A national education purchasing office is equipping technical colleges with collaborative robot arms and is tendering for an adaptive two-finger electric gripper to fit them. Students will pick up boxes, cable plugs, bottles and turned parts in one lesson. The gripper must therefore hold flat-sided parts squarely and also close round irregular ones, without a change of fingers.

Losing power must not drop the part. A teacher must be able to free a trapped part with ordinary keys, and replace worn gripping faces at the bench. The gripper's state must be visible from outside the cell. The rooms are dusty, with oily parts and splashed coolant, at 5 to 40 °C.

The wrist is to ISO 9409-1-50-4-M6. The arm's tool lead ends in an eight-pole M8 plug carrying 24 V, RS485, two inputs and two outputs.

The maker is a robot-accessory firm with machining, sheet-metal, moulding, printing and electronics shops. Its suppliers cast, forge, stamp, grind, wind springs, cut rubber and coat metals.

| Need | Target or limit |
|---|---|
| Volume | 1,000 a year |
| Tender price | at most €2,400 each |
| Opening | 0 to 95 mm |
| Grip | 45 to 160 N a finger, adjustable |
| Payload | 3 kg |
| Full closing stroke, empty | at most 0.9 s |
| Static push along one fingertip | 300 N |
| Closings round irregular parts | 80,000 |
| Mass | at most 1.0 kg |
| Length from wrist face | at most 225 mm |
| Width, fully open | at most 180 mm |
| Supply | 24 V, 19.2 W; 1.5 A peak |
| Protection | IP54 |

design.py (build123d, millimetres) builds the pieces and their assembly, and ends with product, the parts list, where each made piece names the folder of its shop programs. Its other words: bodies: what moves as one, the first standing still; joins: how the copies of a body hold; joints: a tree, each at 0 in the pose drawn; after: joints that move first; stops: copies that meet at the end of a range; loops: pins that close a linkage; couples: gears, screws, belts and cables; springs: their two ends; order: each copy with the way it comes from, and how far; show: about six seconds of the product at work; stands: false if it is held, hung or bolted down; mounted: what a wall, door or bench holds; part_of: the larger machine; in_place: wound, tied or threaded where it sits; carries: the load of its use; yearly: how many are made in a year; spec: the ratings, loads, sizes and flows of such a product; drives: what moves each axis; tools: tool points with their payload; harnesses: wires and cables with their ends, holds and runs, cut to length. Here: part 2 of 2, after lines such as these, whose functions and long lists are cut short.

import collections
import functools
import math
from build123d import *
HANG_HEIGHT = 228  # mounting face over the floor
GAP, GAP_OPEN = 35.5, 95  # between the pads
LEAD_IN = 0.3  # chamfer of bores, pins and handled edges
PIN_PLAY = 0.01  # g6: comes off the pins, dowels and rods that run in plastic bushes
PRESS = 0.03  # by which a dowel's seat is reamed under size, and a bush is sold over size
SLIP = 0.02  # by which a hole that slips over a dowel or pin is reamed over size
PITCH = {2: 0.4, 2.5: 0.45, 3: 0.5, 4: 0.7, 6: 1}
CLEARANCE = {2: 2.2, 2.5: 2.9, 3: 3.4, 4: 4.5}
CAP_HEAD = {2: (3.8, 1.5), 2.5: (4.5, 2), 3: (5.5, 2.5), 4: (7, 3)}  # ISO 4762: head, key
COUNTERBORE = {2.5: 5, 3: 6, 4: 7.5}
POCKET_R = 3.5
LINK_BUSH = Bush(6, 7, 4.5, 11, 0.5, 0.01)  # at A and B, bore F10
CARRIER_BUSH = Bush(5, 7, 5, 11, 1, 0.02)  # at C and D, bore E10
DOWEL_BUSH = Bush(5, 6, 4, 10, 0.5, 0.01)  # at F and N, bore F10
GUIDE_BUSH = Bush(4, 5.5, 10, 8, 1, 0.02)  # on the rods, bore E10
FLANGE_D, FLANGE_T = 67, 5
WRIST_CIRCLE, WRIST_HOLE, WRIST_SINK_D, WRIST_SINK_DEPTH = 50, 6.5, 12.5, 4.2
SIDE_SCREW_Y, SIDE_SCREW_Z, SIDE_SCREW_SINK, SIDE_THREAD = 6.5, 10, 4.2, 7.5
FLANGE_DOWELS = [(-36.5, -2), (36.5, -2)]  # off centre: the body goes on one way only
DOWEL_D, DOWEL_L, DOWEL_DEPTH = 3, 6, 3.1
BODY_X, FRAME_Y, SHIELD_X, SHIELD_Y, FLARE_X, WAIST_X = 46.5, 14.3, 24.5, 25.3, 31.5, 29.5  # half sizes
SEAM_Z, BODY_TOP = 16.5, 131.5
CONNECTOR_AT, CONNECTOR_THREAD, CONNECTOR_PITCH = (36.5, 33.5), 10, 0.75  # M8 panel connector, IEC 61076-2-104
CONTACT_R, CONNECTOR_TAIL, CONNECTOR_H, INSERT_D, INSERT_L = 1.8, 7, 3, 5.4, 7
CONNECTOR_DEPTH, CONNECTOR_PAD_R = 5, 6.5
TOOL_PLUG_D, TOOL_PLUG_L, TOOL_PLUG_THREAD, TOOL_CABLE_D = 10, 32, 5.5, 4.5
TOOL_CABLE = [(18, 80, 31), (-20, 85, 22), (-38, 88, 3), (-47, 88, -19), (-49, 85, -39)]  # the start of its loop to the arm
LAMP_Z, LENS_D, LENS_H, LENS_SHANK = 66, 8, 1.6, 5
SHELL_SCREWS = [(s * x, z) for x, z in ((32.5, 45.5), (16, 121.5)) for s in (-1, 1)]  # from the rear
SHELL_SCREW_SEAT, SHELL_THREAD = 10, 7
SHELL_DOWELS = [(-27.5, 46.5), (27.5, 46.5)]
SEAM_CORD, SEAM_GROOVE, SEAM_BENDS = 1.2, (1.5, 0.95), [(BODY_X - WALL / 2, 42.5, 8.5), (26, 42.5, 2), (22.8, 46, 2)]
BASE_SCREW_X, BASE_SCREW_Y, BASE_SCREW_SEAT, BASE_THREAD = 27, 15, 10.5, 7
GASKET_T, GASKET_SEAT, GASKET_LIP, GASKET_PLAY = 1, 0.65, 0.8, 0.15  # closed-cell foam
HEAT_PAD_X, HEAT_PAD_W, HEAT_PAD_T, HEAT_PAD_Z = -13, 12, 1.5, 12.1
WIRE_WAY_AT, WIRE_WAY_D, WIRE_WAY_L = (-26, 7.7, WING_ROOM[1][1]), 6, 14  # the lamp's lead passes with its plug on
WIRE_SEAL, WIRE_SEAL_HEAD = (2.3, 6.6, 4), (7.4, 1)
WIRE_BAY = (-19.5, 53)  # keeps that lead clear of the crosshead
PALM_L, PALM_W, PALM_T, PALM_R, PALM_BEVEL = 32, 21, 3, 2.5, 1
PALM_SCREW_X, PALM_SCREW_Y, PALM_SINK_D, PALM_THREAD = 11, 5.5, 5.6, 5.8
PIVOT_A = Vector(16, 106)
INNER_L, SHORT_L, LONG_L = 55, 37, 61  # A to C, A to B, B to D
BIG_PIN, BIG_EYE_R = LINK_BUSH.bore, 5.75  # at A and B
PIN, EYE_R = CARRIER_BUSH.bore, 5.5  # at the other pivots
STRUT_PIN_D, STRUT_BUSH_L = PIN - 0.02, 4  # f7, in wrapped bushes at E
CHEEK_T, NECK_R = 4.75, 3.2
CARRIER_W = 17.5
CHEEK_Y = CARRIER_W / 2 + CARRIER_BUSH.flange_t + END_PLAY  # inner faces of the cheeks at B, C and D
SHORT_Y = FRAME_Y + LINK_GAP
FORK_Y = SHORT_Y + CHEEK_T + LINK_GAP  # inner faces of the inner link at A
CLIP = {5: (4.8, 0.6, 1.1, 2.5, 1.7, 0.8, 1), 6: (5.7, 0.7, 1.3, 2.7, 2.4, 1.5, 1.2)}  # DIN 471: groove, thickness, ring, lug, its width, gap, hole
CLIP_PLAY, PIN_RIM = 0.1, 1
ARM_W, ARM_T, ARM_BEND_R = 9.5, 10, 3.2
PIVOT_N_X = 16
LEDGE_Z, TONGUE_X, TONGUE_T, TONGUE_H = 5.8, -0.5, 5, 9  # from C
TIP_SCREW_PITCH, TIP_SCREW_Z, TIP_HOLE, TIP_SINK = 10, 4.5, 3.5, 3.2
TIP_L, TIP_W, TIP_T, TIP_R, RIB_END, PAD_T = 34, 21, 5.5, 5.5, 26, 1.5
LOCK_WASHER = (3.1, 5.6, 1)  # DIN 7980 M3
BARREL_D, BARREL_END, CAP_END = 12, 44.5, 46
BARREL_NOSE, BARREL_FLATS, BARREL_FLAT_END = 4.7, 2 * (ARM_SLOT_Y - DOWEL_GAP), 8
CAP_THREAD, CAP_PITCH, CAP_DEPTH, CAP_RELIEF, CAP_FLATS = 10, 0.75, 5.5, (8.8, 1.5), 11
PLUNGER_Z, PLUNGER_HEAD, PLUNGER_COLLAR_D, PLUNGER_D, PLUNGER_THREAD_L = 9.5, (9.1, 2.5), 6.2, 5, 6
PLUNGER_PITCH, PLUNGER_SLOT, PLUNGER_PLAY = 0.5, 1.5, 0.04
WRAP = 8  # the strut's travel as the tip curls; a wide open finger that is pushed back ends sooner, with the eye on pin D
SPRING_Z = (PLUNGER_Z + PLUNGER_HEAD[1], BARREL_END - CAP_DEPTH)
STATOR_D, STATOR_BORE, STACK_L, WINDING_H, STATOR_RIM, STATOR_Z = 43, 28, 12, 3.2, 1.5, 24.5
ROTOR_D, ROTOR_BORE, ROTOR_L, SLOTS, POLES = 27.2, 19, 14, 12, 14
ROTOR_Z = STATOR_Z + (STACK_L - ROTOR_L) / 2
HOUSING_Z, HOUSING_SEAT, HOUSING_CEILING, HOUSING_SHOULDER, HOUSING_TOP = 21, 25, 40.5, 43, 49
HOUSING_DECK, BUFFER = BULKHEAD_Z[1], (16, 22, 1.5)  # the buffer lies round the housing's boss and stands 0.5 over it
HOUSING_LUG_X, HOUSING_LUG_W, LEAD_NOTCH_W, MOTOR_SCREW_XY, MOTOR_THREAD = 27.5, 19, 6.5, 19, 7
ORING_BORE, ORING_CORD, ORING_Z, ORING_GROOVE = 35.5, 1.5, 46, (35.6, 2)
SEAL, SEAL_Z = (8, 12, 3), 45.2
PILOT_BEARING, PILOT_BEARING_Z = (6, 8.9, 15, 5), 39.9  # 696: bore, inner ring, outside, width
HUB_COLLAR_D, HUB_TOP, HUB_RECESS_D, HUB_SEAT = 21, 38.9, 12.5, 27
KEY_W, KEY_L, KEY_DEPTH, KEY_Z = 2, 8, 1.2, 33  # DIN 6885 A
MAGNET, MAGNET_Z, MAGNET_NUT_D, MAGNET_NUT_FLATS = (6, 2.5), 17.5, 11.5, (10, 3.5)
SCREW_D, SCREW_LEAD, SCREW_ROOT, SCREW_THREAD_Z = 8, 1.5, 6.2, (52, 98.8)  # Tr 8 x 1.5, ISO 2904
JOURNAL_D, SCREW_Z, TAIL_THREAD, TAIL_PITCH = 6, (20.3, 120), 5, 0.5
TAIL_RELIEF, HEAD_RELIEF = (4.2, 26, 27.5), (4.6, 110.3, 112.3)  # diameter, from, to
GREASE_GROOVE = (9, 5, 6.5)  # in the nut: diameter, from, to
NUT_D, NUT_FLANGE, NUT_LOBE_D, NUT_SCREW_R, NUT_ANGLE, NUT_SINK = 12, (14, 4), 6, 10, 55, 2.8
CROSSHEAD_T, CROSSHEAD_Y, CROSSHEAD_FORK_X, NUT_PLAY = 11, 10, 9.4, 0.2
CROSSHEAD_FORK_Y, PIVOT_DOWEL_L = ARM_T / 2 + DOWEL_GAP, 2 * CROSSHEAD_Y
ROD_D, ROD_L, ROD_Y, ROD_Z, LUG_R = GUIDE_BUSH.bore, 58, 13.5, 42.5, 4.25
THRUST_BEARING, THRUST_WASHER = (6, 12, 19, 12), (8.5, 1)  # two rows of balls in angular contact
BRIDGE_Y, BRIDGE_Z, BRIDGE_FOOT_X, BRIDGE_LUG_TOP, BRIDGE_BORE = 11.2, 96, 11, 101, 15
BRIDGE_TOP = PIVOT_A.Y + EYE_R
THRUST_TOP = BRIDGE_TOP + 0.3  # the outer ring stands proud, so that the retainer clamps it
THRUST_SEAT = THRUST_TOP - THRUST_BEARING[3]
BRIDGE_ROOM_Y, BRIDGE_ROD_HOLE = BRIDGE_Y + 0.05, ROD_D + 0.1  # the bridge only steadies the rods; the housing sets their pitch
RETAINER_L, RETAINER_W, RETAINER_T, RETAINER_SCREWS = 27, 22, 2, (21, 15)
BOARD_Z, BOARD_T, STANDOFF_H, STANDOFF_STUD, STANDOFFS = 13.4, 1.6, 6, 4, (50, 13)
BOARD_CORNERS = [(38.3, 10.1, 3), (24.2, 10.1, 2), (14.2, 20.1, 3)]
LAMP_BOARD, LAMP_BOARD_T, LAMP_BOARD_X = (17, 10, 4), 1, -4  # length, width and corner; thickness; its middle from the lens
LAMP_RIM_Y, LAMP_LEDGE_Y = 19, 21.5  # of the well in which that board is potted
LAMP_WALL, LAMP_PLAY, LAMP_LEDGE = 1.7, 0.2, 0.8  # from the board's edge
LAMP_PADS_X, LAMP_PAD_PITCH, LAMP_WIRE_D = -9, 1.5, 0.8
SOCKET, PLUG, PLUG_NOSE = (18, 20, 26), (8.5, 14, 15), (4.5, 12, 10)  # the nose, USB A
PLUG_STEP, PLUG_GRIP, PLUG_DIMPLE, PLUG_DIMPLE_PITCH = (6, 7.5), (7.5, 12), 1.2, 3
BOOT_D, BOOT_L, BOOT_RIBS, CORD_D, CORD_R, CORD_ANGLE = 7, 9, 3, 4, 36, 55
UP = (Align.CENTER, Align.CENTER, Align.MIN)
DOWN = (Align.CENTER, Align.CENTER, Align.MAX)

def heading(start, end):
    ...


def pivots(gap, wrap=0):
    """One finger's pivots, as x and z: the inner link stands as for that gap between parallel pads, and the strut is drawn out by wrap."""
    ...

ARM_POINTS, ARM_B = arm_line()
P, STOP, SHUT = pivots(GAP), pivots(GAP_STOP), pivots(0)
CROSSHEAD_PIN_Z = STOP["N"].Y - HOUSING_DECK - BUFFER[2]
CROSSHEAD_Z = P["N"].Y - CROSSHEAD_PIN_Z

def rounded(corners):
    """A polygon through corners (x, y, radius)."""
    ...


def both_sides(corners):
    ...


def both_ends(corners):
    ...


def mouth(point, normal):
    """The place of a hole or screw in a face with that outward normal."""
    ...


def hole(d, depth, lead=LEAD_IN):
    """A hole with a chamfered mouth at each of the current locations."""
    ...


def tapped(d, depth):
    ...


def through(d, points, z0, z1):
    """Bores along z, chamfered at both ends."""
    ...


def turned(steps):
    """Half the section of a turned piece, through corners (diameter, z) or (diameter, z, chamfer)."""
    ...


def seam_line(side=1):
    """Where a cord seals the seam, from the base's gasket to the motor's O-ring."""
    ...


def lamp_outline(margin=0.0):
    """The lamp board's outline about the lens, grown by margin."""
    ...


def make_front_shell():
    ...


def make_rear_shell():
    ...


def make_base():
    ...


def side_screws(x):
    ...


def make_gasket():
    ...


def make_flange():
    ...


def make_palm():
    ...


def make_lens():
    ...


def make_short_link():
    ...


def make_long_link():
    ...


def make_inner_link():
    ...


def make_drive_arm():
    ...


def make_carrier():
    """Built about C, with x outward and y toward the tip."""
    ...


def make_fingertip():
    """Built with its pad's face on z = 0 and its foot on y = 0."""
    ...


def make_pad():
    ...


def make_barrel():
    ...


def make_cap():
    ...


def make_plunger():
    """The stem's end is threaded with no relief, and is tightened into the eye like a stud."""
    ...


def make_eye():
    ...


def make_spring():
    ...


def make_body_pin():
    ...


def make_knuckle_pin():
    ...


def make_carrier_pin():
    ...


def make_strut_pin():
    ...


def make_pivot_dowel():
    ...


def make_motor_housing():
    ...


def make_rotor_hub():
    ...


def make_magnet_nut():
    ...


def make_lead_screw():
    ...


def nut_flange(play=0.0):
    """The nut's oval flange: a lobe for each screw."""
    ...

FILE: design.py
def make_nut():
    with BuildPart() as nut:
        extrude(nut_flange(), amount=NUT_FLANGE[1])
        Cylinder(NUT_D / 2 - NUT_PLAY, CROSSHEAD_T, align=UP)  # it floats until its screws are tightened, on the lead screw
        chamfer(nut.edges().sort_by(Axis.Z)[-1], LEAD_IN)
        Hole(SCREW_D / 2)
        groove, start, end = GREASE_GROOVE
        with Locations((0, 0, start)):
            Cylinder(groove / 2, end - start, align=UP, mode=Mode.SUBTRACT)
        with GridLocations(2 * NUT_SCREW_R, 0, 2, 1):
            Hole(2.5 / 2)
    return nut.part


def make_crosshead():
    reach = PIVOT_N_X + DOWEL_BUSH.flange_d / 2
    plan = [(CROSSHEAD_FORK_X, CROSSHEAD_FORK_Y, 2.1), (reach, CROSSHEAD_FORK_Y, 1), (reach, CROSSHEAD_Y, 2),
            (CROSSHEAD_Y + 1, CROSSHEAD_Y, POCKET_R), (LUG_R, ROD_Y + LUG_R, NECK_R)]
    with BuildPart() as crosshead:
        extrude(rounded(both_sides(both_ends(plan))), amount=CROSSHEAD_T)
        extrude(Rot(0, 0, NUT_ANGLE) * nut_flange(NUT_PLAY), amount=NUT_FLANGE[1], dir=(0, 0, 1), mode=Mode.SUBTRACT)
        through(NUT_D, [(0, 0)], NUT_FLANGE[1], CROSSHEAD_T)
        through(GUIDE_BUSH.outside, [(0, -ROD_Y), (0, ROD_Y)], 0, CROSSHEAD_T)
        with Locations((0, 0, CROSSHEAD_T)), PolarLocations(NUT_SCREW_R, 2, NUT_ANGLE):
            CounterBoreHole(CLEARANCE[2.5] / 2, COUNTERBORE[2.5] / 2, NUT_SINK)
        with Locations(*[mouth((side * PIVOT_N_X, -CROSSHEAD_Y, CROSSHEAD_PIN_Z), (0, -1, 0)) for side in (-1, 1)]):
            hole(PIN - PRESS, 2 * CROSSHEAD_Y)
    return crosshead.part


def make_bridge():
    with BuildPart() as bridge:
        with BuildSketch(Plane.XZ) as front:
            with Locations((0, PIVOT_A.Y)):
                SlotCenterToCenter(2 * PIVOT_A.X, 2 * EYE_R)
                Rectangle(2 * BRIDGE_FOOT_X, PIVOT_A.Y - BRIDGE_Z, align=(Align.CENTER, Align.MAX))
            fillet(front.vertices().group_by(Axis.Y)[1].sort_by(Axis.X)[1:3], POCKET_R)
        extrude(amount=BRIDGE_Y, both=True)
        lugs = rounded(both_sides(both_ends([(BRIDGE_FOOT_X, BRIDGE_Y, 0), (LUG_R, BRIDGE_Y, NECK_R), (LUG_R, ROD_Y + LUG_R, NECK_R)])))
        extrude(Plane.XY.offset(BRIDGE_Z) * lugs, amount=BRIDGE_LUG_TOP - BRIDGE_Z)
        with Locations((0, 0, BRIDGE_TOP)):
            hole(THRUST_BEARING[2], BRIDGE_TOP - THRUST_SEAT)
            hole(BRIDGE_BORE, BRIDGE_TOP - BRIDGE_Z, 0)
            with GridLocations(*RETAINER_SCREWS, 2, 2):
                tapped(2.5, MOTOR_THREAD)
        with Locations(*[mouth((0, side * ROD_Y, BRIDGE_Z), (0, 0, -1)) for side in (-1, 1)]):
            hole(BRIDGE_ROD_HOLE, BRIDGE_LUG_TOP - BRIDGE_Z)
        with Locations(*[mouth((side * PIVOT_A.X, way * BRIDGE_Y, PIVOT_A.Y), (0, way, 0)) for side in (-1, 1) for way in (-1, 1)]):
            hole(BIG_PIN + SLIP, 2 * BRIDGE_Y)
    return bridge.part


def make_retainer():
    with BuildPart() as retainer:
        with BuildSketch():
            RectangleRounded(RETAINER_L, RETAINER_W, NECK_R)
            Circle(BRIDGE_BORE / 2, mode=Mode.SUBTRACT)
            with GridLocations(*RETAINER_SCREWS, 2, 2):
                Circle(CLEARANCE[2.5] / 2, mode=Mode.SUBTRACT)
        extrude(amount=RETAINER_T)
    return retainer.part


# ---- Boards
def make_controller():
    with BuildPart() as board:
        with BuildSketch():
            add(rounded(both_sides(both_ends(BOARD_CORNERS))))
            with GridLocations(*STANDOFFS, 2, 2):
                Circle(2.7 / 2, mode=Mode.SUBTRACT)
        extrude(amount=BOARD_T)
    return board.part


def make_lamp_board():
    """Built about its lamp."""
    with BuildPart() as board:
        extrude(lamp_outline(), amount=LAMP_BOARD_T)
    return board.part


# ---- Bought parts
def ring(bore, outside, length, lead=0.0):
    with BuildPart() as part:
        Cylinder(outside / 2, length, align=UP)
        if lead:
            chamfer(part.edges().filter_by(GeomType.CIRCLE), lead)
        Hole(bore / 2)
    return part.part


def wrapped_bush(bore, outside, length):
    return ring(bore, outside + PRESS, length, 0.2)


def flanged_bush(size):
    """Its flange seats on z = 0, and the sleeve points to -z."""
    bore, outside, end = size.bore + size.play, size.outside + PRESS, size.flange_t - size.length
    with BuildPart() as bush:
        revolve(turned([
            (bore, end), (outside, end, 0.2), (outside, 0), (size.flange_d, 0), (size.flange_d, size.flange_t, 0.2), (bore, size.flange_t, 0.2)]), Axis.Z)
    return bush.part


def make_wire_seal():
    """Its head seats on z = 0."""
    (bore, outside, length), (head, height) = WIRE_SEAL, WIRE_SEAL_HEAD
    with BuildPart() as seal:
        revolve(turned([(bore, -height), (head, -height), (head, 0), (outside, 0), (outside, length, 0.5), (bore, length)]), Axis.Z)
    return seal.part


def make_potting():
    """Built on the back of the lamp board, round its four wires."""
    with BuildPart() as potting:
        with BuildSketch():
            add(lamp_outline(LAMP_PLAY))
            with Locations((LAMP_PADS_X, 0)), GridLocations(0, LAMP_PAD_PITCH, 1, 4):
                Circle(LAMP_WIRE_D / 2, mode=Mode.SUBTRACT)
        extrude(amount=LAMP_RIM_Y + LAMP_BOARD_T - LAMP_LEDGE_Y)
    return potting.part


def dowel(d, length, lead=LEAD_IN):
    with BuildPart() as pin:
        Cylinder(d / 2, length, align=UP)
        chamfer(pin.edges().filter_by(GeomType.CIRCLE), lead)
    return pin.part


def hexagon(flats, z):
    with BuildSketch(Plane.XY.offset(z)) as sketch:
        RegularPolygon(flats / 2, 6, major_radius=False)
    return sketch.sketch


def cap_screw(d, length):
    head, key = CAP_HEAD[d]
    with BuildPart() as screw:
        revolve(turned([(0, -length), (d, -length, 0.12 * d), (d, 0), (head, 0), (head, d, 0.1 * d), (0, d)]), Axis.Z)
        extrude(hexagon(key, d), amount=-0.55 * d, mode=Mode.SUBTRACT)
    return screw.part


def sunk_screw(d, length, head, key):
    with BuildPart() as screw:
        revolve(turned([(0, -length), (d, -length, 0.1 * d), (d, (d - head) / 2), (head, 0), (0, 0)]), Axis.Z)
        extrude(hexagon(key, 0), amount=-0.44 * d, mode=Mode.SUBTRACT)
    return screw.part


def circlip(size):
    """DIN 471, sprung into its groove, with its lugs toward +x."""
    groove, thickness, width, lug, lug_width, gap, eyelet = CLIP[size]
    with BuildPart() as clip:
        with BuildSketch():
            with Locations((-0.2 * width, 0)):
                Circle(groove / 2 + 0.8 * width)  # the ring thins toward its lugs
            with Locations((groove / 2 + lug - lug_width / 2 - 0.3, 0)), GridLocations(0, gap + lug_width, 1, 2):
                Circle(lug_width / 2)
                Rectangle(lug, lug_width, align=(Align.MAX, Align.CENTER))
                Circle(eyelet / 2, mode=Mode.SUBTRACT)
            Circle(groove / 2, mode=Mode.SUBTRACT)
            Rectangle(groove, gap, align=(Align.MIN, Align.CENTER), mode=Mode.SUBTRACT)
        extrude(amount=thickness)
    return clip.part


def make_set_screw():
    with BuildPart() as screw:
        revolve(turned([(0, -3), (3, -3, 0.36), (3, 0), (0, 0)]), Axis.Z)
        extrude(hexagon(1.5, 0), amount=-1.2, mode=Mode.SUBTRACT)
    return screw.part


def make_locknut():
    with BuildPart() as nut:
        extrude(hexagon(10, 0), amount=7)
        revolve(turned([(6, 0), (10, 0), (12, 0.8), (12, 4.4), (10, 5.2), (9.4, 5.2), (9.4, 7, 0.7), (6, 7)]), Axis.Z, mode=Mode.INTERSECT)
    return nut.part


def make_standoff():
    with BuildPart() as standoff:
        extrude(hexagon(5, 0), amount=STANDOFF_H)
        Cylinder(2.5 / 2, STANDOFF_STUD, align=DOWN)
        with Locations((0, 0, STANDOFF_H)):
            Hole(2.5 / 2, 4.5)
    return standoff.part


def make_key():
    with BuildPart() as key:
        with BuildSketch():
            SlotOverall(KEY_L, KEY_W)
        extrude(amount=KEY_W)
        chamfer(key.edges().filter_by(Plane.XY), 0.2)
    return key.part


def make_stator():
    outer, inner = STATOR_D - 2 * STATOR_RIM, STATOR_BORE + 2.6
    with BuildPart() as stator:
        revolve(turned([
            (STATOR_BORE, 0), (inner, 0), (inner, -WINDING_H, 1), (outer, -WINDING_H, 1), (outer, 0), (STATOR_D, 0), (STATOR_D, STACK_L),
            (outer, STACK_L), (outer, STACK_L + WINDING_H, 1), (inner, STACK_L + WINDING_H, 1), (inner, STACK_L), (STATOR_BORE, STACK_L)]), Axis.Z)
        with PolarLocations(STATOR_BORE / 2, SLOTS, 180 / SLOTS):
            Box(2, 1.2, STACK_L, align=UP, mode=Mode.SUBTRACT)  # slot mouths between the teeth
        with Locations((0, 0, -WINDING_H), (0, 0, STACK_L + WINDING_H)), PolarLocations((outer + inner) / 4, SLOTS, 180 / SLOTS):
            Box(outer - inner, 0.8, 1.5 * WINDING_H, mode=Mode.SUBTRACT)  # between the coils
    return stator.part


def make_rotor():
    with BuildPart() as rotor:
        add(ring(ROTOR_BORE, ROTOR_D, ROTOR_L))
        with PolarLocations(ROTOR_D / 2, POLES):
            Box(4, 0.5, ROTOR_L, align=UP, mode=Mode.SUBTRACT)  # between the magnets
    return rotor.part


def make_shaft_seal():
    bore, outside, width = SEAL
    with BuildPart() as seal:
        revolve(turned([
            (bore + 1, 0), (outside, 0), (outside, width, LEAD_IN), (outside - 1.6, width), (outside - 1.6, 1),
            (bore + 1.8, 1), (bore + 1.4, width - 0.4), (bore, width - 0.4), (bore, width - 1)]), Axis.Z)
    return seal.part


def make_o_ring():
    with BuildPart() as o_ring:
        Torus((ORING_BORE + ORING_CORD) / 2, ORING_CORD / 2)
    return o_ring.part


def make_seam_cord():
    with BuildPart() as cord:
        with BuildSketch(Pos(SEAM_BENDS[0][0], 0, SEAM_Z)):
            Circle(SEAM_CORD / 2)
        sweep(path=seam_line())
    return cord.part


def make_heat_pad():
    with BuildPart() as pad:
        Box(HEAT_PAD_W, HEAT_PAD_W, HEAT_PAD_T, align=UP)
    return pad.part


def make_connector():
    """Its flange seats on z = 0, and the arm's cable screws in from +z."""
    with BuildPart() as connector:
        extrude(hexagon(11, 0), amount=CONNECTOR_H)
        Cylinder(6, CONNECTOR_H, align=UP, mode=Mode.INTERSECT)
        Cylinder(CONNECTOR_THREAD / 2, CONNECTOR_DEPTH, align=DOWN)
        Cylinder(3, CONNECTOR_TAIL, align=DOWN)  # solder cups
        with Locations((0, 0, CONNECTOR_H)):
            hole(8, INSERT_L)
            Cylinder(INSERT_D / 2, INSERT_L, align=DOWN)
            with Locations((0, 0), *PolarLocations(CONTACT_R, 7).local_locations):
                hole(0.7, 4, 0)
    return connector.part


def make_tool_plug():
    """M8 plug on the arm's cable: thread, fluted ring, moulded body and boot."""
    d = TOOL_PLUG_D
    with BuildPart() as plug:
        revolve(turned([
            (0, 0.2), (INSERT_D + 0.2, 0.2), (INSERT_D + 0.2, -TOOL_PLUG_THREAD), (8, -TOOL_PLUG_THREAD, 0.5), (8, 0), (d, 0, 0.4), (d, 7, 0.4),
            (d - 2, 7), (d - 2, 8), (d - 0.5, 8, 0.4), (d - 0.5, 21), (d - 3, 24), (TOOL_CABLE_D + 1, TOOL_PLUG_L), (0, TOOL_PLUG_L)]), Axis.Z)
        with PolarLocations(d / 2, 18):
            Cylinder(0.35, 7, align=UP, mode=Mode.SUBTRACT)
    return plug.part


# ---- The work
def make_socket():
    with BuildPart() as socket:
        Box(*SOCKET, align=UP)
        with Locations((0, 0, SOCKET[2])):
            Box(*PLUG_NOSE, align=DOWN, mode=Mode.SUBTRACT)
    return socket.part


def make_plug():
    with BuildPart() as plug:
        for z, size in zip((0, *PLUG_STEP, PLUG[2]), (PLUG, PLUG, PLUG_GRIP, PLUG_GRIP)):
            with BuildSketch(Plane.XY.offset(z)):
                RectangleRounded(*size[:2], 1.5)
        loft(ruled=True)
        fillet(plug.edges().group_by(Axis.Z)[-1], 1)
        with Locations(*[mouth((side * PLUG[0] / 2, 0, PLUG[2] / 2), (side, 0, 0)) for side in (-1, 1)]):
            with GridLocations(PLUG_DIMPLE_PITCH, PLUG_DIMPLE_PITCH, 4, 3):
                hole(PLUG_DIMPLE, 1, 0)
        Box(*PLUG_NOSE, align=DOWN)
        Cylinder(CORD_D / 2 + 0.5, PLUG[2] + BOOT_L, align=UP)
        with Locations(*[(0, 0, PLUG[2] + BOOT_L * (k + 1) / BOOT_RIBS) for k in range(BOOT_RIBS)]):
            Cylinder(BOOT_D / 2, 0.6 * BOOT_L / BOOT_RIBS, align=DOWN)
        with BuildSketch(Plane.XY.offset(PLUG[2] + BOOT_L)):
            Circle(CORD_D / 2)
        revolve(axis=Axis((0, CORD_R, PLUG[2] + BOOT_L), (-1, 0, 0)), revolution_arc=CORD_ANGLE)
    return plug.part


# ---- Places
HANG = Pos(0, 0, HANG_HEIGHT) * Rot(0, 180, 0)  # fingers down
FINGERS = [HANG * Rot(0, 0, 180), HANG]  # right, left
FLIP = Rot(180, 0, 0)


def level(z):
    return HANG * Pos(0, 0, z)


def links(pivot, angle=0.0, offsets=(0,)):
    """On each finger: at that pivot, turned by angle, and shifted along the pin."""
    return [finger * Location(Plane.XZ) * Pos(P[pivot]) * Rot(0, 0, angle) * Pos(0, 0, y) for finger in FINGERS for y in offsets]


def pairs(pivot, y, angle=0.0):
    """On each finger: on both ends of that pin, y from its middle and facing outward."""
    return [place * end * Pos(0, 0, y) for place in links(pivot, angle) for end in (Pos(), FLIP)]


def grid(x_pitch, y_pitch):
    return [Pos(x * x_pitch / 2, y * y_pitch / 2) for x in (-1, 1) for y in (-1, 1)]


INNER_ANGLE, SHORT_ANGLE, LONG_ANGLE = heading(P["A"], P["C"]), heading(P["A"], P["B"]), heading(P["B"], P["D"])
ARM_ANGLE = heading(P["N"], P["B"]) - heading(Vector(), ARM_B)
STRUTS = [place * Location(Plane.YZ) for place in links("F", INNER_ANGLE)]
TIPS = [place * Pos(TONGUE_X - TIP_T, LEDGE_Z) * Rot(0, 90, 0) for place in links("C")]
TIP_HOLES = [tip * Pos(way * TIP_SCREW_PITCH / 2, TONGUE_H - TIP_SCREW_Z, TIP_T + TONGUE_T - TIP_SINK) for tip in TIPS for way in (-1, 1)]
LINK_BUSHES = [place * FLIP for pivot, y in (("A", FORK_Y), ("A", SHORT_Y), ("B", SHORT_Y), ("B", CHEEK_Y)) for place in pairs(pivot, y)]
BIG_CLIPS = pairs("A", FORK_Y + CHEEK_T + CLIP_PLAY / 2, INNER_ANGLE + 180) + pairs("B", SHORT_Y + CHEEK_T + CLIP_PLAY / 2, LONG_ANGLE)
SMALL_CLIPS = pairs("C", FRAME_Y + CLIP_PLAY / 2, INNER_ANGLE + 180) + pairs("D", FRAME_Y + CLIP_PLAY / 2, LONG_ANGLE + 180)
REAR = Rot(-90, 0, 0)  # z toward the rear
WIRE_SEAL_PLACE = HANG * Pos(*WIRE_WAY_AT)
LAMP_PLACE = level(LAMP_Z) * Pos(0, LAMP_LEDGE_Y - LAMP_BOARD_T) * REAR
CONNECTOR_PLACE = level(CONNECTOR_AT[1]) * Pos(CONNECTOR_AT[0], FRAME_Y) * REAR

if __name__ == "__main__":
    arm, short_link, long_link, inner_link = make_drive_arm(), make_short_link(), make_long_link(), make_inner_link()
    carrier, fingertip, pad = make_carrier(), make_fingertip(), make_pad()
    barrel, cap, plunger, eye, spring = make_barrel(), make_cap(), make_plunger(), make_eye(), make_spring()
    body_pin, knuckle_pin, carrier_pin, strut_pin = make_body_pin(), make_knuckle_pin(), make_carrier_pin(), make_strut_pin()
    link_bush, carrier_bush, dowel_bush, guide_bush = map(flanged_bush, (LINK_BUSH, CARRIER_BUSH, DOWEL_BUSH, GUIDE_BUSH))
    strut_bush, rod = wrapped_bush(PIN, CARRIER_BUSH.outside, STRUT_BUSH_L), dowel(ROD_D - PIN_PLAY, ROD_L)
    big_clip, clip, seam_cord = circlip(BIG_PIN), circlip(PIN), make_seam_cord()
    small_dowel, pivot_dowel = dowel(DOWEL_D, DOWEL_L), make_pivot_dowel()
    washer, lock_washer, set_screw, standoff = ring(JOURNAL_D, *THRUST_WASHER), ring(*LOCK_WASHER), make_set_screw(), make_standoff()
    m25x5, m25x8, m3x8 = cap_screw(2.5, 5), cap_screw(2.5, 8), cap_screw(3, 8)
    m3x12, m3x16, m4x8 = cap_screw(3, 12), cap_screw(3, 16), cap_screw(4, 8)
    palm_screw, wrist_screw = sunk_screw(2.5, 8, PALM_SINK_D, 1.5), sunk_screw(6, 10, 12, 4)
    wrist_seat = FLANGE_T - WRIST_SINK_DEPTH + (12 - WRIST_HOLE) / 2

    assembly = Compound(children=[
        HANG * make_rear_shell(),  # Rear shell
        FINGERS[0] * make_front_shell(),  # Front shell
        HANG * make_base(),  # Base
        HANG * make_flange(),  # Flange
        level(BODY_TOP) * make_palm(),  # Palm
        level(SEAM_Z - GASKET_SEAT) * make_gasket(),  # Gasket
        *[Pos(0, SEAM_GROOVE[1] / 2, 0) * place * seam_cord for place in FINGERS],  # Seam cord
        *[level(wrist_seat) * place * wrist_screw for place in PolarLocations(WRIST_CIRCLE / 2, 4, 45)],  # Wrist screw
        *[HANG * place * m4x8 for place in side_screws(BODY_X - SIDE_SCREW_SINK)],  # Side screw
        *[level(FLANGE_T - DOWEL_L / 2) * Pos(x, y) * small_dowel for x, y in FLANGE_DOWELS],  # Flange dowel
        *[level(BASE_SCREW_SEAT) * place * FLIP * m3x12 for place in grid(2 * BASE_SCREW_X, 2 * BASE_SCREW_Y)],  # Base screw
        *[level(z) * Pos(x, SHELL_SCREW_SEAT) * REAR * m3x16 for x, z in SHELL_SCREWS],  # Shell screw
        *[level(z) * Pos(x, -DOWEL_L / 2) * REAR * small_dowel for x, z in SHELL_DOWELS],  # Shell dowel
        *[level(BODY_TOP + PALM_T) * place * palm_screw for place in grid(2 * PALM_SCREW_X, 2 * PALM_SCREW_Y)],  # Palm screw

        HANG * make_motor_housing(),  # Motor housing
        level(STATOR_Z) * make_stator(),  # Stator
        level(ROTOR_Z) * make_rotor(),  # Rotor
        HANG * make_rotor_hub(),  # Rotor hub
        level(KEY_Z) * Pos(JOURNAL_D / 2 - KEY_DEPTH, 0) * Rot(0, 90, 0) * make_key(),  # Key
        HANG * make_magnet_nut(),  # Magnet nut
        level(MAGNET_Z) * dowel(*MAGNET, 0.2),  # Encoder magnet
        level(PILOT_BEARING_Z) * ring(*PILOT_BEARING[:2], PILOT_BEARING[3]),  # Motor bearing inner
        level(PILOT_BEARING_Z) * ring(*PILOT_BEARING[1:], LEAD_IN),  # Motor bearing outer
        level(SEAL_Z) * make_shaft_seal(),  # Shaft seal
        level(ORING_Z) * make_o_ring(),  # O-ring
        *[level(HOUSING_Z) * place * FLIP * m25x8 for place in grid(2 * MOTOR_SCREW_XY, 2 * MOTOR_SCREW_XY)],  # Motor screw
        HANG * make_lead_screw(),  # Lead screw
        *[level(z) * washer for z in (HUB_TOP, SCREW_THREAD_Z[1])],  # Support washer
        level(CROSSHEAD_Z) * Rot(0, 0, NUT_ANGLE) * make_nut(),  # Lead nut
        level(CROSSHEAD_Z) * make_crosshead(),  # Crosshead
        *[level(CROSSHEAD_Z + CROSSHEAD_T - NUT_SINK) * place * m25x8 for place in PolarLocations(NUT_SCREW_R, 2, NUT_ANGLE)],  # Nut screw
        *[level(ROD_Z) * Pos(0, y) * rod for y in (-ROD_Y, ROD_Y)],  # Guide rod
        *[level(CROSSHEAD_Z + CROSSHEAD_T) * Pos(0, y) * guide_bush for y in (-ROD_Y, ROD_Y)],  # Guide bush
        level(HOUSING_DECK) * ring(*BUFFER),  # Buffer
        HANG * make_bridge(),  # Bridge
        level(THRUST_SEAT) * ring(*THRUST_BEARING[:2], THRUST_BEARING[3]),  # Screw bearing inner
        level(THRUST_SEAT) * ring(*THRUST_BEARING[1:], LEAD_IN),  # Screw bearing outer
        level(THRUST_TOP) * make_retainer(),  # Retainer
        *[level(THRUST_TOP + RETAINER_T) * place * m25x8 for place in grid(*RETAINER_SCREWS)],  # Retainer screw
        level(THRUST_TOP) * make_locknut(),  # Locknut

        level(BOARD_Z) * make_controller(),  # Controller
        *[level(HOUSING_Z) * place * FLIP * standoff for place in grid(*STANDOFFS)],  # Standoff
        *[level(BOARD_Z) * place * FLIP * m25x5 for place in grid(*STANDOFFS)],  # Board screw
        level(HEAT_PAD_Z) * Pos(HEAT_PAD_X, 0) * make_heat_pad(),  # Thermal pad
        CONNECTOR_PLACE * make_connector(),  # Connector
        CONNECTOR_PLACE * Pos(0, 0, CONNECTOR_H) * make_tool_plug(),  # Tool plug
        LAMP_PLACE * make_lamp_board(),  # Lamp board
        LAMP_PLACE * make_potting(),  # Potting
        level(LAMP_Z) * Pos(0, SHIELD_Y) * REAR * make_lens(),  # Lens
        WIRE_SEAL_PLACE * make_wire_seal(),  # Wire seal

        *[place * arm for place in links("N", ARM_ANGLE)],  # Drive arm
        *[place * short_link for place in links("A", SHORT_ANGLE, (SHORT_Y + CHEEK_T / 2, -SHORT_Y - CHEEK_T / 2))],  # Short link
        *[place * long_link for place in links("B", LONG_ANGLE)],  # Long link
        *[place * inner_link for place in links("A", INNER_ANGLE)],  # Inner link
        *[place * carrier for place in links("C")],  # Carrier
        *[place * fingertip for place in TIPS],  # Fingertip
        *[place * Pos(0, 0, -PAD_T) * pad for place in TIPS],  # Pad
        *[place * Pos(0, TONGUE_H - TIP_SCREW_Z, TIP_T - DOWEL_L / 2) * small_dowel for place in TIPS],  # Tip dowel
        *[place * lock_washer for place in TIP_HOLES],  # Tip washer
        *[place * Pos(0, 0, LOCK_WASHER[2]) * m3x8 for place in TIP_HOLES],  # Tip screw
        *[place * barrel for place in STRUTS],  # Strut barrel
        *[place * cap for place in STRUTS],  # Strut cap
        *[place * plunger for place in STRUTS],  # Strut plunger
        *[place * eye for place in STRUTS],  # Strut eye
        *[place * Pos(0, 0, SPRING_Z[0]) * spring for place in STRUTS],  # Strut spring
        *[place * Pos(0, 0, INNER_L + EYE_R - (PIN - STRUT_PIN_D) / 2) * set_screw for place in STRUTS],  # Set screw
        *[place * body_pin for place in links("A")],  # Body pin
        *[place * knuckle_pin for place in links("B")],  # Knuckle pin
        *[place * carrier_pin for place in links("C") + links("D")],  # Carrier pin
        *[place * strut_pin for place in links("E", offsets=[-CARRIER_W / 2])],  # Strut pin
        *[place * pivot_dowel for pivot in "NF" for place in links(pivot, offsets=[-PIVOT_DOWEL_L / 2])],  # Pivot dowel
        *[place * link_bush for place in LINK_BUSHES],  # Link bush
        *[place * carrier_bush for pivot in "CD" for place in pairs(pivot, CARRIER_W / 2)],  # Carrier bush
        *[place * strut_bush for place in pairs("E", CARRIER_W / 2 - STRUT_BUSH_L)],  # Strut bush

        *[place * dowel_bush for place in pairs("N", ARM_T / 2) + pairs("F", BARREL_FLATS / 2)],  # Dowel bush
        *[place * big_clip for place in BIG_CLIPS],  # Large circlip
        *[place * clip for place in SMALL_CLIPS],  # Small circlip

        make_socket(),  # Plug socket
        Pos(0, 0, SOCKET[2]) * make_plug(),  # Cable plug
    ])


# ---- Product
def copies(name, *numbers):
    return [f"{name}-{n}" for n in numbers]


def every(name, count):
    return copies(name, *range(1, count + 1))


def spot(place):
    return [round(v, 3) for v in place.position]


def point(x, y, z):
    """A point of the gripper's own frame, as it hangs."""
    return spot(HANG * Pos(x, y, z))


def points(*places):
    return [point(*place) for place in places]


def way(place, sign=1):
    return [round(sign * v, 6) for v in place.z_axis.direction]


def made(folder, material, finish, *threads):
    return {"folder": folder, "material": material, "finish": finish, **({"threads": list(threads)} if threads else {})}


def bought(name, material, finish, grams, *threads, **more):
    return {"bought": name, "material": material, "finish": finish, "grams": grams, **({"threads": list(threads)} if threads else {}), **more}


def plastic_bush(size, grams):
    name = f"flanged plain bush {size.bore} x {size.outside} x {size.length}, flange {size.flange_d}, plastic"
    return bought(name, "filled pa6 with solid lubricant", "dark grey plastic", grams)


def thread(male, d, pitch, start, end):
    return {"male": male, "d": d, "pitch": pitch, "from": [0, 0, start], "to": [0, 0, end]}


def put(names, side, travel=30):
    return {"put": [names] if isinstance(names, str) else names, "from": side, "travel": travel}


def group(name, first, *steps):
    return {"group": name, "steps": [{"put": [first]}, *steps]}


AL6061, AL7075, STAINLESS, PIN_STEEL = "aluminium 6061-T6", "aluminium 7075-T6", "stainless steel 303", "stainless steel 420"
PLUNGER_STEEL = "stainless steel 17-4PH"  # as sold, aged to H900 (ASTM A564), 44 HRC
BLACK, SILVER, BRIGHT = "black anodised", "anodised aluminium", "stainless steel"
THRUST = "double-row axial angular contact ball bearing 6 x 19 x 12, 60 deg, preloaded, sealed, 6.1 kN static"
MOTOR = "frameless brushless torque motor 43 x 12, bore 19, 24 V, 2000 rpm, 0.135 N m/A, 0.2 N m, 0.55 N m peak"
WRIST, TIPWARD, FRONT, BACK = [0, 0, 1], [0, 0, -1], [0, -1, 0], [0, 1, 0]
PARALLEL = {"right wrap": 0, "left wrap": 0}  # the springs keep the struts on their stops
STROKE = [round(STOP["N"].Y - P["N"].Y, 2), round(SHUT["N"].Y - P["N"].Y, 2)]


def swing(link, base):
    """How far a link, named by its pivots, turns over stroke and wrap: against the link base, or else against the body."""
    turned_by = lambda ends, pose: heading(pose[ends[0]], pose[ends[1]]) - heading(P[ends[0]], P[ends[1]]) if ends else 0
    angles = [turned_by(link, pose) - turned_by(base, pose) for pose in (STOP, SHUT, pivots(GAP_OPEN, WRAP))]
    return [math.floor(10 * min(angles)) / 10, math.ceil(10 * max(angles)) / 10]


def finger(n, name):
    """Bodies, joints, joins and steps of finger n."""
    one = lambda piece, row=0: f"{piece}-{2 * row + n}"
    two = lambda piece, row=0: copies(piece, 4 * row + 2 * n - 1, 4 * row + 2 * n)
    at = lambda pivot: {"at": spot(links(pivot)[n - 1]), "axis": way(links(pivot)[n - 1])}
    hinge = lambda link, on, moves, base=None: {"name": moves, "type": "hinge", "on": on, "moves": moves, **at(link[0]), "range": swing(link, base)}
    ends, strut = [way(links("A")[n - 1], sign) for sign in (1, -1)], STRUTS[n - 1]
    outward, along = way(TIPS[n - 1]), way(strut)
    from_both_ends = lambda names: [put(copy, end, 12) for copy, end in zip(names, ends)]
    from_between = lambda names: [{"put": [copy], "path": [[-6 * v for v in end], [0, 0, 20]]} for copy, end in zip(names, ends)]
    arm, short_a, short_b, long, inner, tip, barrel, rod = (f"{name} {part}" for part in (
        "arm", "short link 1", "short link 2", "long link", "inner link", "tip", "strut", "strut rod"))
    bushes = {two("Short link")[k]: [two("Link bush", row)[k] for row in (1, 2)] for k in (0, 1)}
    bushes |= {one("Inner link"): two("Link bush"), one("Long link"): two("Link bush", 3),
               one("Carrier"): [*two("Carrier bush"), *two("Carrier bush", 1), *two("Strut bush")],
               one("Drive arm"): two("Dowel bush"), one("Strut barrel"): two("Dowel bush", 1)}
    bushed = lambda copy: [copy, *bushes[copy]]
    clips = {one("Body pin"): two("Large circlip"), one("Knuckle pin"): two("Large circlip", 1),
             one("Carrier pin"): two("Small circlip"), one("Carrier pin", 1): two("Small circlip", 1)}
    clipped = lambda copy: [copy, *clips[copy]]
    pinned = lambda copy: [put(copy, FRONT, 60), *from_both_ends(clips[copy])]
    return {
        "bodies": {
            arm: [*bushed(one("Drive arm")), *clipped(one("Knuckle pin"))],
            short_a: bushed(two("Short link")[0]),
            short_b: bushed(two("Short link")[1]),
            long: [*bushed(one("Long link")), *clipped(one("Carrier pin", 1))],
            inner: [*bushed(one("Inner link")), *clipped(one("Carrier pin"))],
            tip: [*bushed(one("Carrier")), one("Fingertip"), one("Pad"), one("Tip dowel"), *two("Tip washer"), *two("Tip screw")],
            barrel: [*bushed(one("Strut barrel")), one("Strut cap"), one("Strut spring")],
            rod: [one("Strut eye"), one("Strut plunger"), one("Strut pin"), one("Set screw")]},
        "joints": [
            hinge("NB", "crosshead", arm), hinge("AB", "body", short_a), hinge("AB", "body", short_b), hinge("BD", arm, long, "NB"),
            hinge("AC", "body", inner), hinge("CD", inner, tip, "AC"), hinge("FE", "body", barrel),
            {"name": f"{name} wrap", "type": "slide", "on": barrel, "moves": rod,
             "at": spot(strut * Pos(0, 0, CAP_END)), "axis": along, "range": [0, WRAP]}],
        "loops": [{"between": pair, **at(pivot)}
                  for pivot, pair in (("B", [arm, short_a]), ("B", [arm, short_b]), ("D", [long, tip]), ("E", [rod, tip]))],
        "stops": [{"joint": f"{name} wrap", "at": 0, "between": [one("Strut eye"), one("Strut cap")]},
                  {"joint": f"{name} wrap", "at": WRAP, "between": [one("Strut plunger"), one("Strut cap")]}],
        "springs": [{"copy": one("Strut spring"), "from": [barrel, spot(strut * Pos(0, 0, SPRING_Z[1]))],
                     "to": [rod, spot(strut * Pos(0, 0, SPRING_Z[0]))]}],
        "joins": [
            *[[bush, link, "press"] for link in bushes for bush in bushes[link]],
            *[[clip, pin, "snap"] for pin in clips for clip in clips[pin]],
            [one("Pad"), one("Fingertip"), "glue"], [one("Tip dowel"), one("Fingertip"), "press"],
            [one("Body pin"), "Rear shell-1", "press"], [one("Body pin"), "Front shell-1", "press"], [one("Knuckle pin"), one("Drive arm"), "press"],
            [one("Carrier pin"), one("Inner link"), "press"], [one("Carrier pin", 1), one("Long link"), "press"],
            [one("Pivot dowel"), "Crosshead-1", "press"], [one("Pivot dowel", 1), "Rear shell-1", "press"]],
        "arm": [
            group(arm, one("Drive arm"), *from_both_ends(bushes[one("Drive arm")])), put(f"@{arm}", outward), put(one("Pivot dowel"), FRONT)],
        "strut": [
            put(one("Pivot dowel", 1), FRONT),
            group(barrel, one("Strut barrel"), *from_both_ends(bushes[one("Strut barrel")]),
                  group(rod, one("Strut plunger"), *[put(one(piece), along, 45) for piece in ("Strut spring", "Strut cap", "Strut eye")]),
                  put(f"@{rod}", along, 40)),
            put(f"@{barrel}", FRONT)],
        "links": [
            group(long, one("Long link"), *from_between(bushes[one("Long link")])), put(f"@{long}", outward), put(one("Knuckle pin"), FRONT, 60),
            *[step for body, link, end, inside in zip((short_a, short_b), two("Short link"), ends, ends[::-1])
              for step in (group(body, link, put(bushes[link], inside)), put(f"@{body}", end))],
            *from_both_ends(clips[one("Knuckle pin")]),
            group(inner, one("Inner link"), *from_between(bushes[one("Inner link")])), put(f"@{inner}", TIPWARD, 70), *pinned(one("Body pin")),
            group(tip, one("Carrier"), *[put(bushes[one("Carrier")][k::2], end, 12) for k, end in enumerate(ends)],
                  group(f"{name} fingertip", one("Fingertip"), put(one("Tip dowel"), outward), put(one("Pad"), way(TIPS[n - 1], -1))),
                  put(f"@{name} fingertip", way(TIPS[n - 1], -1)), put(two("Tip washer"), outward), put(two("Tip screw"), outward)),
            put(f"@{tip}", TIPWARD),
            *pinned(one("Carrier pin")), *pinned(one("Carrier pin", 1)), put(one("Strut pin"), FRONT), put(one("Set screw"), along)]}


RIGHT, LEFT = finger(1, "right"), finger(2, "left")


def move(gap, seconds, wrap=0):
    stroke = round(pivots(gap)["N"].Y - P["N"].Y, 2)
    return {"move": {"stroke": stroke, "right wrap": wrap, "left wrap": wrap}, "seconds": seconds}


def of_fingers(key):
    return RIGHT[key] + LEFT[key]


def plug_in(ref):
    return {"board": "Controller-1", "ref": ref}


# Electrics
#   24 V, 0.8 A, 1.5 A peak: from the arm's tool port, by the Tool cable and the Inlet harness to J1, a 2 A fuse, a diode and a 32.5 V surge clamp.
#   3.3 V, 0.1 A: from the controller's converter, for the microcontroller, the encoder, the line driver and the lamp.
#   Motor: 4 A a phase at most, from an 8 A bridge by J3, rated 6 A, and the Motor harness. The bridge measures this current.
#   Braking: from 28 V a transistor puts 22 ohms across the rail.
#   Encoder: on the controller, under the screw's magnet. RS485, two inputs and two protected outputs of 50 mA: J1 and the Inlet harness.
#   Both RS485 lines pass a TVS array beside J1 before they reach the line driver.
#   Lamp: J4 and the Lamp harness, fed through a resistor that holds a short to 18 mA.
#   Stop: the arm takes the 24 V away, and the self-locking screw keeps the grip. With the palm off, a 3 mm hexagon key in the screw opens it.
# The leads are plugged in and tacked down with silicone in the open rear shell, before the front shell goes on.
CUPS = [*PolarLocations(CONTACT_R, 7), Pos()]
SIGNALS = [("485A", 1, "green"), ("485B", 2, "blue"), ("IN1", 7, "brown"), ("IN2", 6, "white"), ("OUT1", 3, "yellow"), ("OUT2", 4, "grey")]
HARNESSES = [
    {"name": "Tool cable",
     "ends": {"plug": {"on": "Connector-1", "drawn": "Tool plug-1", "by": "M8 8", "out": BACK,
                       "at": spot(CONNECTOR_PLACE * Pos(0, 0, CONNECTOR_H + TOOL_PLUG_L))},
              "arm": {"by": "open", "at": point(*TOOL_CABLE[-1]), "out": TIPWARD}},
     "runs": [["plug", 155, *points(*TOOL_CABLE[:-1]), "arm"]],
     "cables": [{"kind": "8x0.14 black cable", "d": TOOL_CABLE_D, "from": "plug", "to": "arm",
                 "cores": [["+24V", "5", "5", "red", 0.8], ["GND", "8", "8", "black", 0.8],
                           *[[net, str(pin), str(pin), colour, 0.05] for net, pin, colour in SIGNALS]]}]},
    {"name": "Inlet", "after": "Connector-1",
     "ends": {"socket": {"on": "Connector-1", "by": "solder", "at": spot(CONNECTOR_PLACE * Pos(0, 0, -CONNECTOR_TAIL)), "out": FRONT,
                         "pins": {str(k): spot(CONNECTOR_PLACE * cup * Pos(0, 0, -CONNECTOR_TAIL)) for k, cup in enumerate(CUPS, 1)}},
              "plug": {**plug_in("J1"), "after": "@drive"}},
     "holds": {"tack": {"by": "glue", "on": "Rear shell-1", "at": point(28, 3, 39.3), "along": BACK, "after": "@drive"}},
     "runs": [["socket", 28, *points((36, -2, 35), (31, -5, 38)), "tack", 26, *points((28.5, 8, 36), (31, 4, 31)), "plug"]],
     "wires": [["+24V", "socket.5", "plug.1", "AWG26 PTFE red", 1.5], ["GND", "socket.8", "plug.2", "AWG26 PTFE black", 1.5],
               *[[net, f"socket.{pin}", f"plug.{k}", f"AWG30 PTFE {colour}", 0.05] for k, (net, pin, colour) in enumerate(SIGNALS, 3)]]},
    {"name": "Motor", "after": "Board screw-4",
     "ends": {"winding": {"on": "Stator-1", "by": "lead", "at": point(STATOR_RIM - STATOR_D / 2, 0, STATOR_Z - WINDING_H / 2),
                          "out": [1, 0, 0], "row": BACK, "pitch": 1.4},
              "plug": plug_in("J3")},
     "holds": {"tack": {"by": "glue", "on": "Motor housing-1", "at": point(-24.5, 0, 31), "along": TIPWARD}},
     "runs": [["winding", 11, "tack", 25, point(-28.5, -1, 38.5), "plug"]],
     "wires": [[phase, f"winding.{k}", f"plug.{k}", f"AWG22 PTFE {colour}", 3]
               for k, (phase, colour) in enumerate((("W", "blue"), ("U", "yellow"), ("V", "green")), 1)]},
    {"name": "Lamp", "after": "Lamp board-1",
     "ends": {"lamp": {"board": "Lamp board-1", "ref": "J1", "out": FRONT}, "plug": {**plug_in("J4"), "after": "@drive"}},
     "holds": {"seal": {"by": "glue", "on": "Wire seal-1", "at": spot(WIRE_SEAL_PLACE * Pos(0, 0, -2)), "along": TIPWARD, "after": "Wire seal-1"},
               "tack": {"by": "glue", "on": "Rear shell-1", "at": point(-21.9, 15, WIRE_BAY[1]), "along": BACK}},
     "runs": [["plug", 27, point(-36, 7, 30), "seal", 23, *points((-26, 7.7, 48), (-24.5, 9.5, 52.5)), "tack",
               28, *points((-19, 19, 57), (-15, 16, 64)), "lamp"]],
     "wires": [[net, f"plug.{k}", f"lamp.{k}", f"AWG30 PTFE {colour}", 0.02]
               for k, (net, colour) in enumerate((("LAMP", "white"), ("RED", "red"), ("GREEN", "green"), ("BLUE", "blue")), 1)]}]


product = {
    "name": "Adaptive two-finger electric gripper",
    "yearly": 1000,
    "pieces": {
        "Rear shell": made("rear_shell", AL6061, BLACK),
        "Front shell": made("front_shell", AL6061, BLACK),
        "Base": made("base", AL6061, BLACK),
        "Flange": made("flange", AL6061, SILVER),
        "Palm": made("palm", AL6061, SILVER),
        "Gasket": made("gasket", "foam", "black rubber"),
        "Lens": made("lens", "acrylic", "clear"),
        "Motor housing": made("motor_housing", AL6061, "aluminium"),
        "Rotor hub": made("rotor_hub", AL7075, "aluminium"),
        "Magnet nut": made("magnet_nut", "brass C360", "brass", thread(False, TAIL_THREAD, TAIL_PITCH, MAGNET_Z + MAGNET[1], HUB_SEAT)),
        "Lead screw": made("lead_screw", STAINLESS, BRIGHT, thread(True, SCREW_D, SCREW_LEAD, *SCREW_THREAD_Z),
                           thread(True, TAIL_THREAD, TAIL_PITCH, SCREW_Z[0], TAIL_RELIEF[1]), thread(True, 6, PITCH[6], HEAD_RELIEF[2], SCREW_Z[1])),
        "Lead nut": made("lead_nut", "phosphor bronze", "bronze", thread(False, SCREW_D, SCREW_LEAD, 0, CROSSHEAD_T)),
        "Crosshead": made("crosshead", AL7075, SILVER),
        "Bridge": made("bridge", AL7075, SILVER),
        "Retainer": made("retainer", "stainless steel 304", BRIGHT),
        "Controller": made("controller", "FR4", "green plastic"),
        "Lamp board": made("lamp_board", "FR4", "green plastic"),
        "Drive arm": made("drive_arm", AL7075, SILVER),
        "Short link": made("short_link", AL7075, BLACK),
        "Long link": made("long_link", AL7075, BLACK),
        "Inner link": made("inner_link", AL7075, BLACK),
        "Carrier": made("carrier", AL7075, SILVER),
        "Fingertip": made("fingertip", AL6061, SILVER),
        "Pad": made("pad", "rubber NBR", "black rubber"),
        "Strut barrel": made("strut_barrel", AL7075, BLACK, thread(False, CAP_THREAD, CAP_PITCH, BARREL_END, SPRING_Z[1] - 2 * CAP_PITCH)),
        "Strut cap": made("strut_cap", "brass C360", "brass", thread(True, CAP_THREAD, CAP_PITCH, SPRING_Z[1], BARREL_END - CAP_RELIEF[1])),
        "Strut plunger": made("strut_plunger", PLUNGER_STEEL, BRIGHT, thread(True, PLUNGER_D, PLUNGER_PITCH, CAP_END, CAP_END + PLUNGER_THREAD_L)),
        "Strut eye": made("strut_eye", AL7075, BLACK, thread(False, PLUNGER_D, PLUNGER_PITCH, CAP_END, INNER_L - PIN / 2)),
        "Strut spring": made("strut_spring", "stainless steel 304", BRIGHT),
        "Body pin": made("body_pin", PIN_STEEL, BRIGHT),
        "Knuckle pin": made("knuckle_pin", PIN_STEEL, BRIGHT),
        "Carrier pin": made("carrier_pin", PIN_STEEL, BRIGHT),
        "Strut pin": made("strut_pin", PIN_STEEL, BRIGHT),
        "Pivot dowel": made("pivot_dowel", PIN_STEEL, BRIGHT),
        "Stator": bought(MOTOR, "laminated silicon steel and copper", "copper", 80),
        "Rotor": bought(MOTOR, "steel ring with neodymium magnets", "nickel", 30),
        "Encoder magnet": {"bought": "MAGNET 6x2.5"},  # magnetised across its diameter
        "Motor bearing inner": {"bought": "BEARING 696"},
        "Motor bearing outer": {"bought": "BEARING 696"},
        "Screw bearing inner": bought(THRUST, "bearing steel 100Cr6", "ground steel", 7),
        "Screw bearing outer": bought(THRUST, "bearing steel 100Cr6", "ground steel", 13),
        "Buffer": bought("rubber washer 16 x 22 x 1.5, nbr, 70 Shore A", "rubber", "black rubber", 0.35),
        "Shaft seal": bought("rotary shaft seal 8 x 12 x 3, nbr", "rubber", "black rubber", 0.4),
        "O-ring": {"bought": "ORING 35.5x1.5"},
        "Seam cord": bought("round sealing cord 1.2, nbr, cut to length", "rubber", "black rubber", 0.07),
        "Tool plug": bought("moulded cable plug M8 A, 8 pins, straight", "polyurethane and brass", "black plastic", 5,
                            thread(True, 8, 1, 0, -TOOL_PLUG_THREAD)),
        "Wire seal": bought("slit silicone wire grommet for a 6 mm hole, head 7.4, 5 long", "silicone", "black rubber", 0.17),
        "Potting": bought("clear two-part silicone potting resin", "silicone", "clear", 0.4),
        "Thermal pad": bought("self-adhesive silicone thermal pad 12 x 12 x 1.5, 3 W/m K", "silicone", "grey rubber", 0.6),
        "Connector": bought("circular connector M8 A, 8 pins, panel, front mount, IP67, 30 V, 1.5 A", "brass, nickel plated", "nickel", 4,
                            thread(True, CONNECTOR_THREAD, CONNECTOR_PITCH, 0, -CONNECTOR_DEPTH),
                            thread(False, 8, 1, CONNECTOR_H, CONNECTOR_H - INSERT_L)),
        "Key": bought("parallel key DIN6885 A 2 x 2 x 8, steel C45", "steel C45", "steel", 0.24),
        "Support washer": bought("bearing spacer ring 6 x 8.5 x 1, hardened steel", "hardened steel", "steel", 0.22),
        "Guide rod": bought("hardened ground shaft 4 g6 x 58, stainless", "hardened stainless steel", "ground steel", 5.7),
        "Guide bush": plastic_bush(GUIDE_BUSH, 0.2),
        "Link bush": plastic_bush(LINK_BUSH, 0.11),
        "Carrier bush": plastic_bush(CARRIER_BUSH, 0.22),
        "Dowel bush": plastic_bush(DOWEL_BUSH, 0.09),
        "Strut bush": bought("wrapped dry bush 5 x 7 x 4", "steel strip with sintered bronze and PTFE lining", "bronze", 0.57),
        "Large circlip": bought("shaft circlip DIN 471 6 x 0.7, groove 5.7 x 0.8, stainless", "stainless spring steel", BRIGHT, 0.14, flexible=True),
        "Small circlip": bought("shaft circlip DIN 471 5 x 0.6, groove 4.8 x 0.7, stainless", "stainless spring steel", BRIGHT, 0.09, flexible=True),
        "Standoff": bought("male-female hexagon standoff M2.5 x 6 + 4, 5 across flats, brass", "brass", "brass", 1.08,
                           thread(True, 2.5, PITCH[2.5], 0, -STANDOFF_STUD), thread(False, 2.5, PITCH[2.5], STANDOFF_H, 1.5)),
        "Tip washer": bought("spring lock washer M3, DIN 7980, square section, 3.1 x 5.6 x 1", "stainless spring steel", BRIGHT, 0.13),
        "Wrist screw": bought("countersunk socket screw DIN 7991 M6x10", "steel", BRIGHT, 2.8, thread(True, 6, PITCH[6], -3, -10), hosted=True),
        "Plug socket": bought("test socket block", "ABS", "white plastic", 9, prop=True),
        "Cable plug": bought("moulded plug with a stub of cable", "PVC", "black plastic", 4, prop=True),
        "Locknut": {"bought": "ISO7040 M6"},
        "Set screw": {"bought": "ISO4026 M3x3"},
        **{name: {"bought": "ISO2338 3x6"} for name in ("Flange dowel", "Shell dowel", "Tip dowel")},
        **{f"{name} screw": {"bought": size, "finish": BRIGHT} for name, size in {
            "Side": "ISO4762 M4x8", "Base": "ISO4762 M3x12", "Shell": "ISO4762 M3x16", "Tip": "ISO4762 M3x8", "Palm": "ISO10642 M2.5x8",
            "Motor": "ISO4762 M2.5x8", "Nut": "ISO4762 M2.5x8", "Retainer": "ISO4762 M2.5x8",
            "Board": "ISO4762 M2.5x5"}.items()}},
    "bodies": {
        "body": ["Rear shell-1"],
        "screw": ["Lead screw-1", "Rotor-1", "Rotor hub-1", "Key-1", "Magnet nut-1", "Encoder magnet-1", "Motor bearing inner-1", "Locknut-1",
                  *every("Support washer", 2), "Screw bearing inner-1"],
        "crosshead": ["Crosshead-1", "Lead nut-1", *every("Nut screw", 2), *every("Guide bush", 2), *every("Pivot dowel", 2)],
        **RIGHT["bodies"], **LEFT["bodies"]},
    "joins": [
        ["Stator-1", "Motor housing-1", "glue"], ["Rotor-1", "Rotor hub-1", "glue"], ["Encoder magnet-1", "Magnet nut-1", "glue"],
        ["Lens-1", "Rear shell-1", "glue"], ["Thermal pad-1", "Base-1", "glue"], ["Cable plug-1", "Plug socket-1", "rests"],
        ["Wire seal-1", "Rear shell-1", "press"], ["Buffer-1", "Motor housing-1", "glue"],
        ["Potting-1", "Rear shell-1", "glue"], ["Lamp board-1", "Potting-1", "glue"],
        *[[copy, "Motor housing-1", "press"] for copy in ("Shaft seal-1", *every("Guide rod", 2))],
        *[[copy, "Crosshead-1", "press"] for copy in every("Guide bush", 2)],
        *[[copy, "Rear shell-1", "press"] for copy in every("Shell dowel", 2)],
        *[[copy, "Flange-1", "press"] for copy in every("Flange dowel", 2)],
        *of_fingers("joins")],
    "joints": [
        {"name": "stroke", "type": "slide", "on": "body", "moves": "crosshead", "at": point(0, 0, P["N"].Y), "axis": TIPWARD, "range": STROKE,
         "after": PARALLEL},
        {"name": "screw", "type": "hinge", "on": "body", "moves": "screw", "at": point(0, 0, PIVOT_A.Y), "axis": WRIST},
        *of_fingers("joints")],
    "couples": [{"follows": "screw", "drive": "stroke", "ratio": 360 / SCREW_LEAD, "between": ["Lead screw-1", "Lead nut-1"]}],
    "loops": of_fingers("loops"),
    "stops": [{"joint": "stroke", "at": STROKE[0], "between": ["Crosshead-1", "Buffer-1"]},
              {"joint": "stroke", "at": STROKE[1], "between": every("Pad", 2)}, *of_fingers("stops")],
    # The pads stay parallel at 45 N wherever they are touched, and at 160 N from 3.5 mm short of their middle outward (2 mm with 3 kg held upward).
    # A hard grip nearer the palm, or on an inner link, curls the tip round the part.
    "springs": of_fingers("springs"),
    # The motor turns the screw, 39% efficient and self-locking: 0.2 N m give 320 N, and 0.54 N m at the 4 A limit 870 N.
    # Lithium grease with MoS2 fills the nut's groove, and coats the thread and the seal's lip.
    # 160 N on each pad ask 400 N when open and 660 N when shut, pivot friction included: for a moment only, as the screw then holds with no current.
    # The fingers find their reference on the buffer, at 500 rpm and 1 A; in use they halt short of it.
    "drives": [{"joint": "stroke", "by": ["Stator-1", "Rotor-1"], "rated": 320, "peak": 870, "speed": 46}],
    "tools": [{"on": "Palm-1", "at": point(0, 0, P["C"].Y + LEDGE_Z + TIP_L / 2), "payload_kg": 3}],
    "harnesses": HARNESSES,
    "order": [
        {"put": ["Rear shell-1"]},
        put(["Connector-1", "Lens-1"], BACK), put(every("Shell dowel", 2), FRONT),
        put("Lamp board-1", FRONT), put("Wire seal-1", WRIST), {"put": ["Potting-1"], "in_place": "poured"},
        group("drive", "Motor housing-1",
              put("Shaft seal-1", WRIST), put(["Motor bearing outer-1", "Motor bearing inner-1"], WRIST), put("Stator-1", WRIST),
              put(["O-ring-1", "Buffer-1"], TIPWARD), put(every("Guide rod", 2), TIPWARD), put("Lead screw-1", TIPWARD, 40),
              put("Support washer-1", WRIST), {"put": ["Key-1"], "path": [[-3, 0, 0], [0, 0, 30]]},
              group("rotor", "Rotor hub-1", put("Rotor-1", WRIST)), put("@rotor", WRIST),
              put("Magnet nut-1", WRIST), put("Encoder magnet-1", WRIST),
              group("crosshead", "Crosshead-1", put(every("Guide bush", 2), TIPWARD), put("Lead nut-1", WRIST),
                    put(every("Nut screw", 2), TIPWARD), *of_fingers("arm")),
              put("@crosshead", TIPWARD, 60), put("Support washer-2", TIPWARD),
              group("bridge", "Bridge-1", put(["Screw bearing outer-1", "Screw bearing inner-1"], TIPWARD),
                    put("Retainer-1", TIPWARD), put(every("Retainer screw", 4), TIPWARD)),
              put("@bridge", TIPWARD), put("Locknut-1", TIPWARD), put(every("Standoff", 4), WRIST),
              put("Controller-1", WRIST), put(every("Board screw", 4), WRIST)),
        put("@drive", FRONT, 60),
        *of_fingers("strut"),
        put(every("Seam cord", 2), FRONT), put("Front shell-1", FRONT, 40), put(every("Shell screw", 4), BACK), put(every("Motor screw", 4), WRIST),
        group("base", "Base-1", put(["Gasket-1", "Thermal pad-1"], TIPWARD)), put("@base", WRIST), put(every("Base screw", 4), WRIST),
        put("Palm-1", TIPWARD), put(every("Palm screw", 4), TIPWARD),
        *of_fingers("links"),
        group("flange", "Flange-1", put(every("Flange dowel", 2), TIPWARD), put(every("Wrist screw", 4), TIPWARD)), put("@flange", WRIST),
        put(copies("Side screw", 1, 2), [1, 0, 0]), put(copies("Side screw", 3, 4), [-1, 0, 0]), put("Tool plug-1", BACK),
        put("Plug socket-1", FRONT), {"put": ["Cable plug-1"], "path": [[0, 0, 11], [0, 60, 0]]}],
    "show": [move(GAP_OPEN, 1), move(PLUG[0], 1.2), {"light": True, "seconds": 0.6}, move(GAP_OPEN, 1.2),
             move(70, 0.4), move(45, 0.8, WRAP), move(GAP, 0.8)],
    "carries": [{"on": every("Fingertip", 2), "newtons": 300}],
    "stands": False,
    "mounted": ["Flange-1", *every("Wrist screw", 4), "Plug socket-1"],
    "part_of": "robot arm",
    "spec": {"grams": 1000, "volts": 24, "watts": 19.2, "ip": 54, "mates": [["Flange-1", "PCD 50"]],
             "loads": [{"on": f"Fingertip-{n}", "newtons": 160, "way": way(tip)} for n, tip in enumerate(TIPS, 1)]},
}
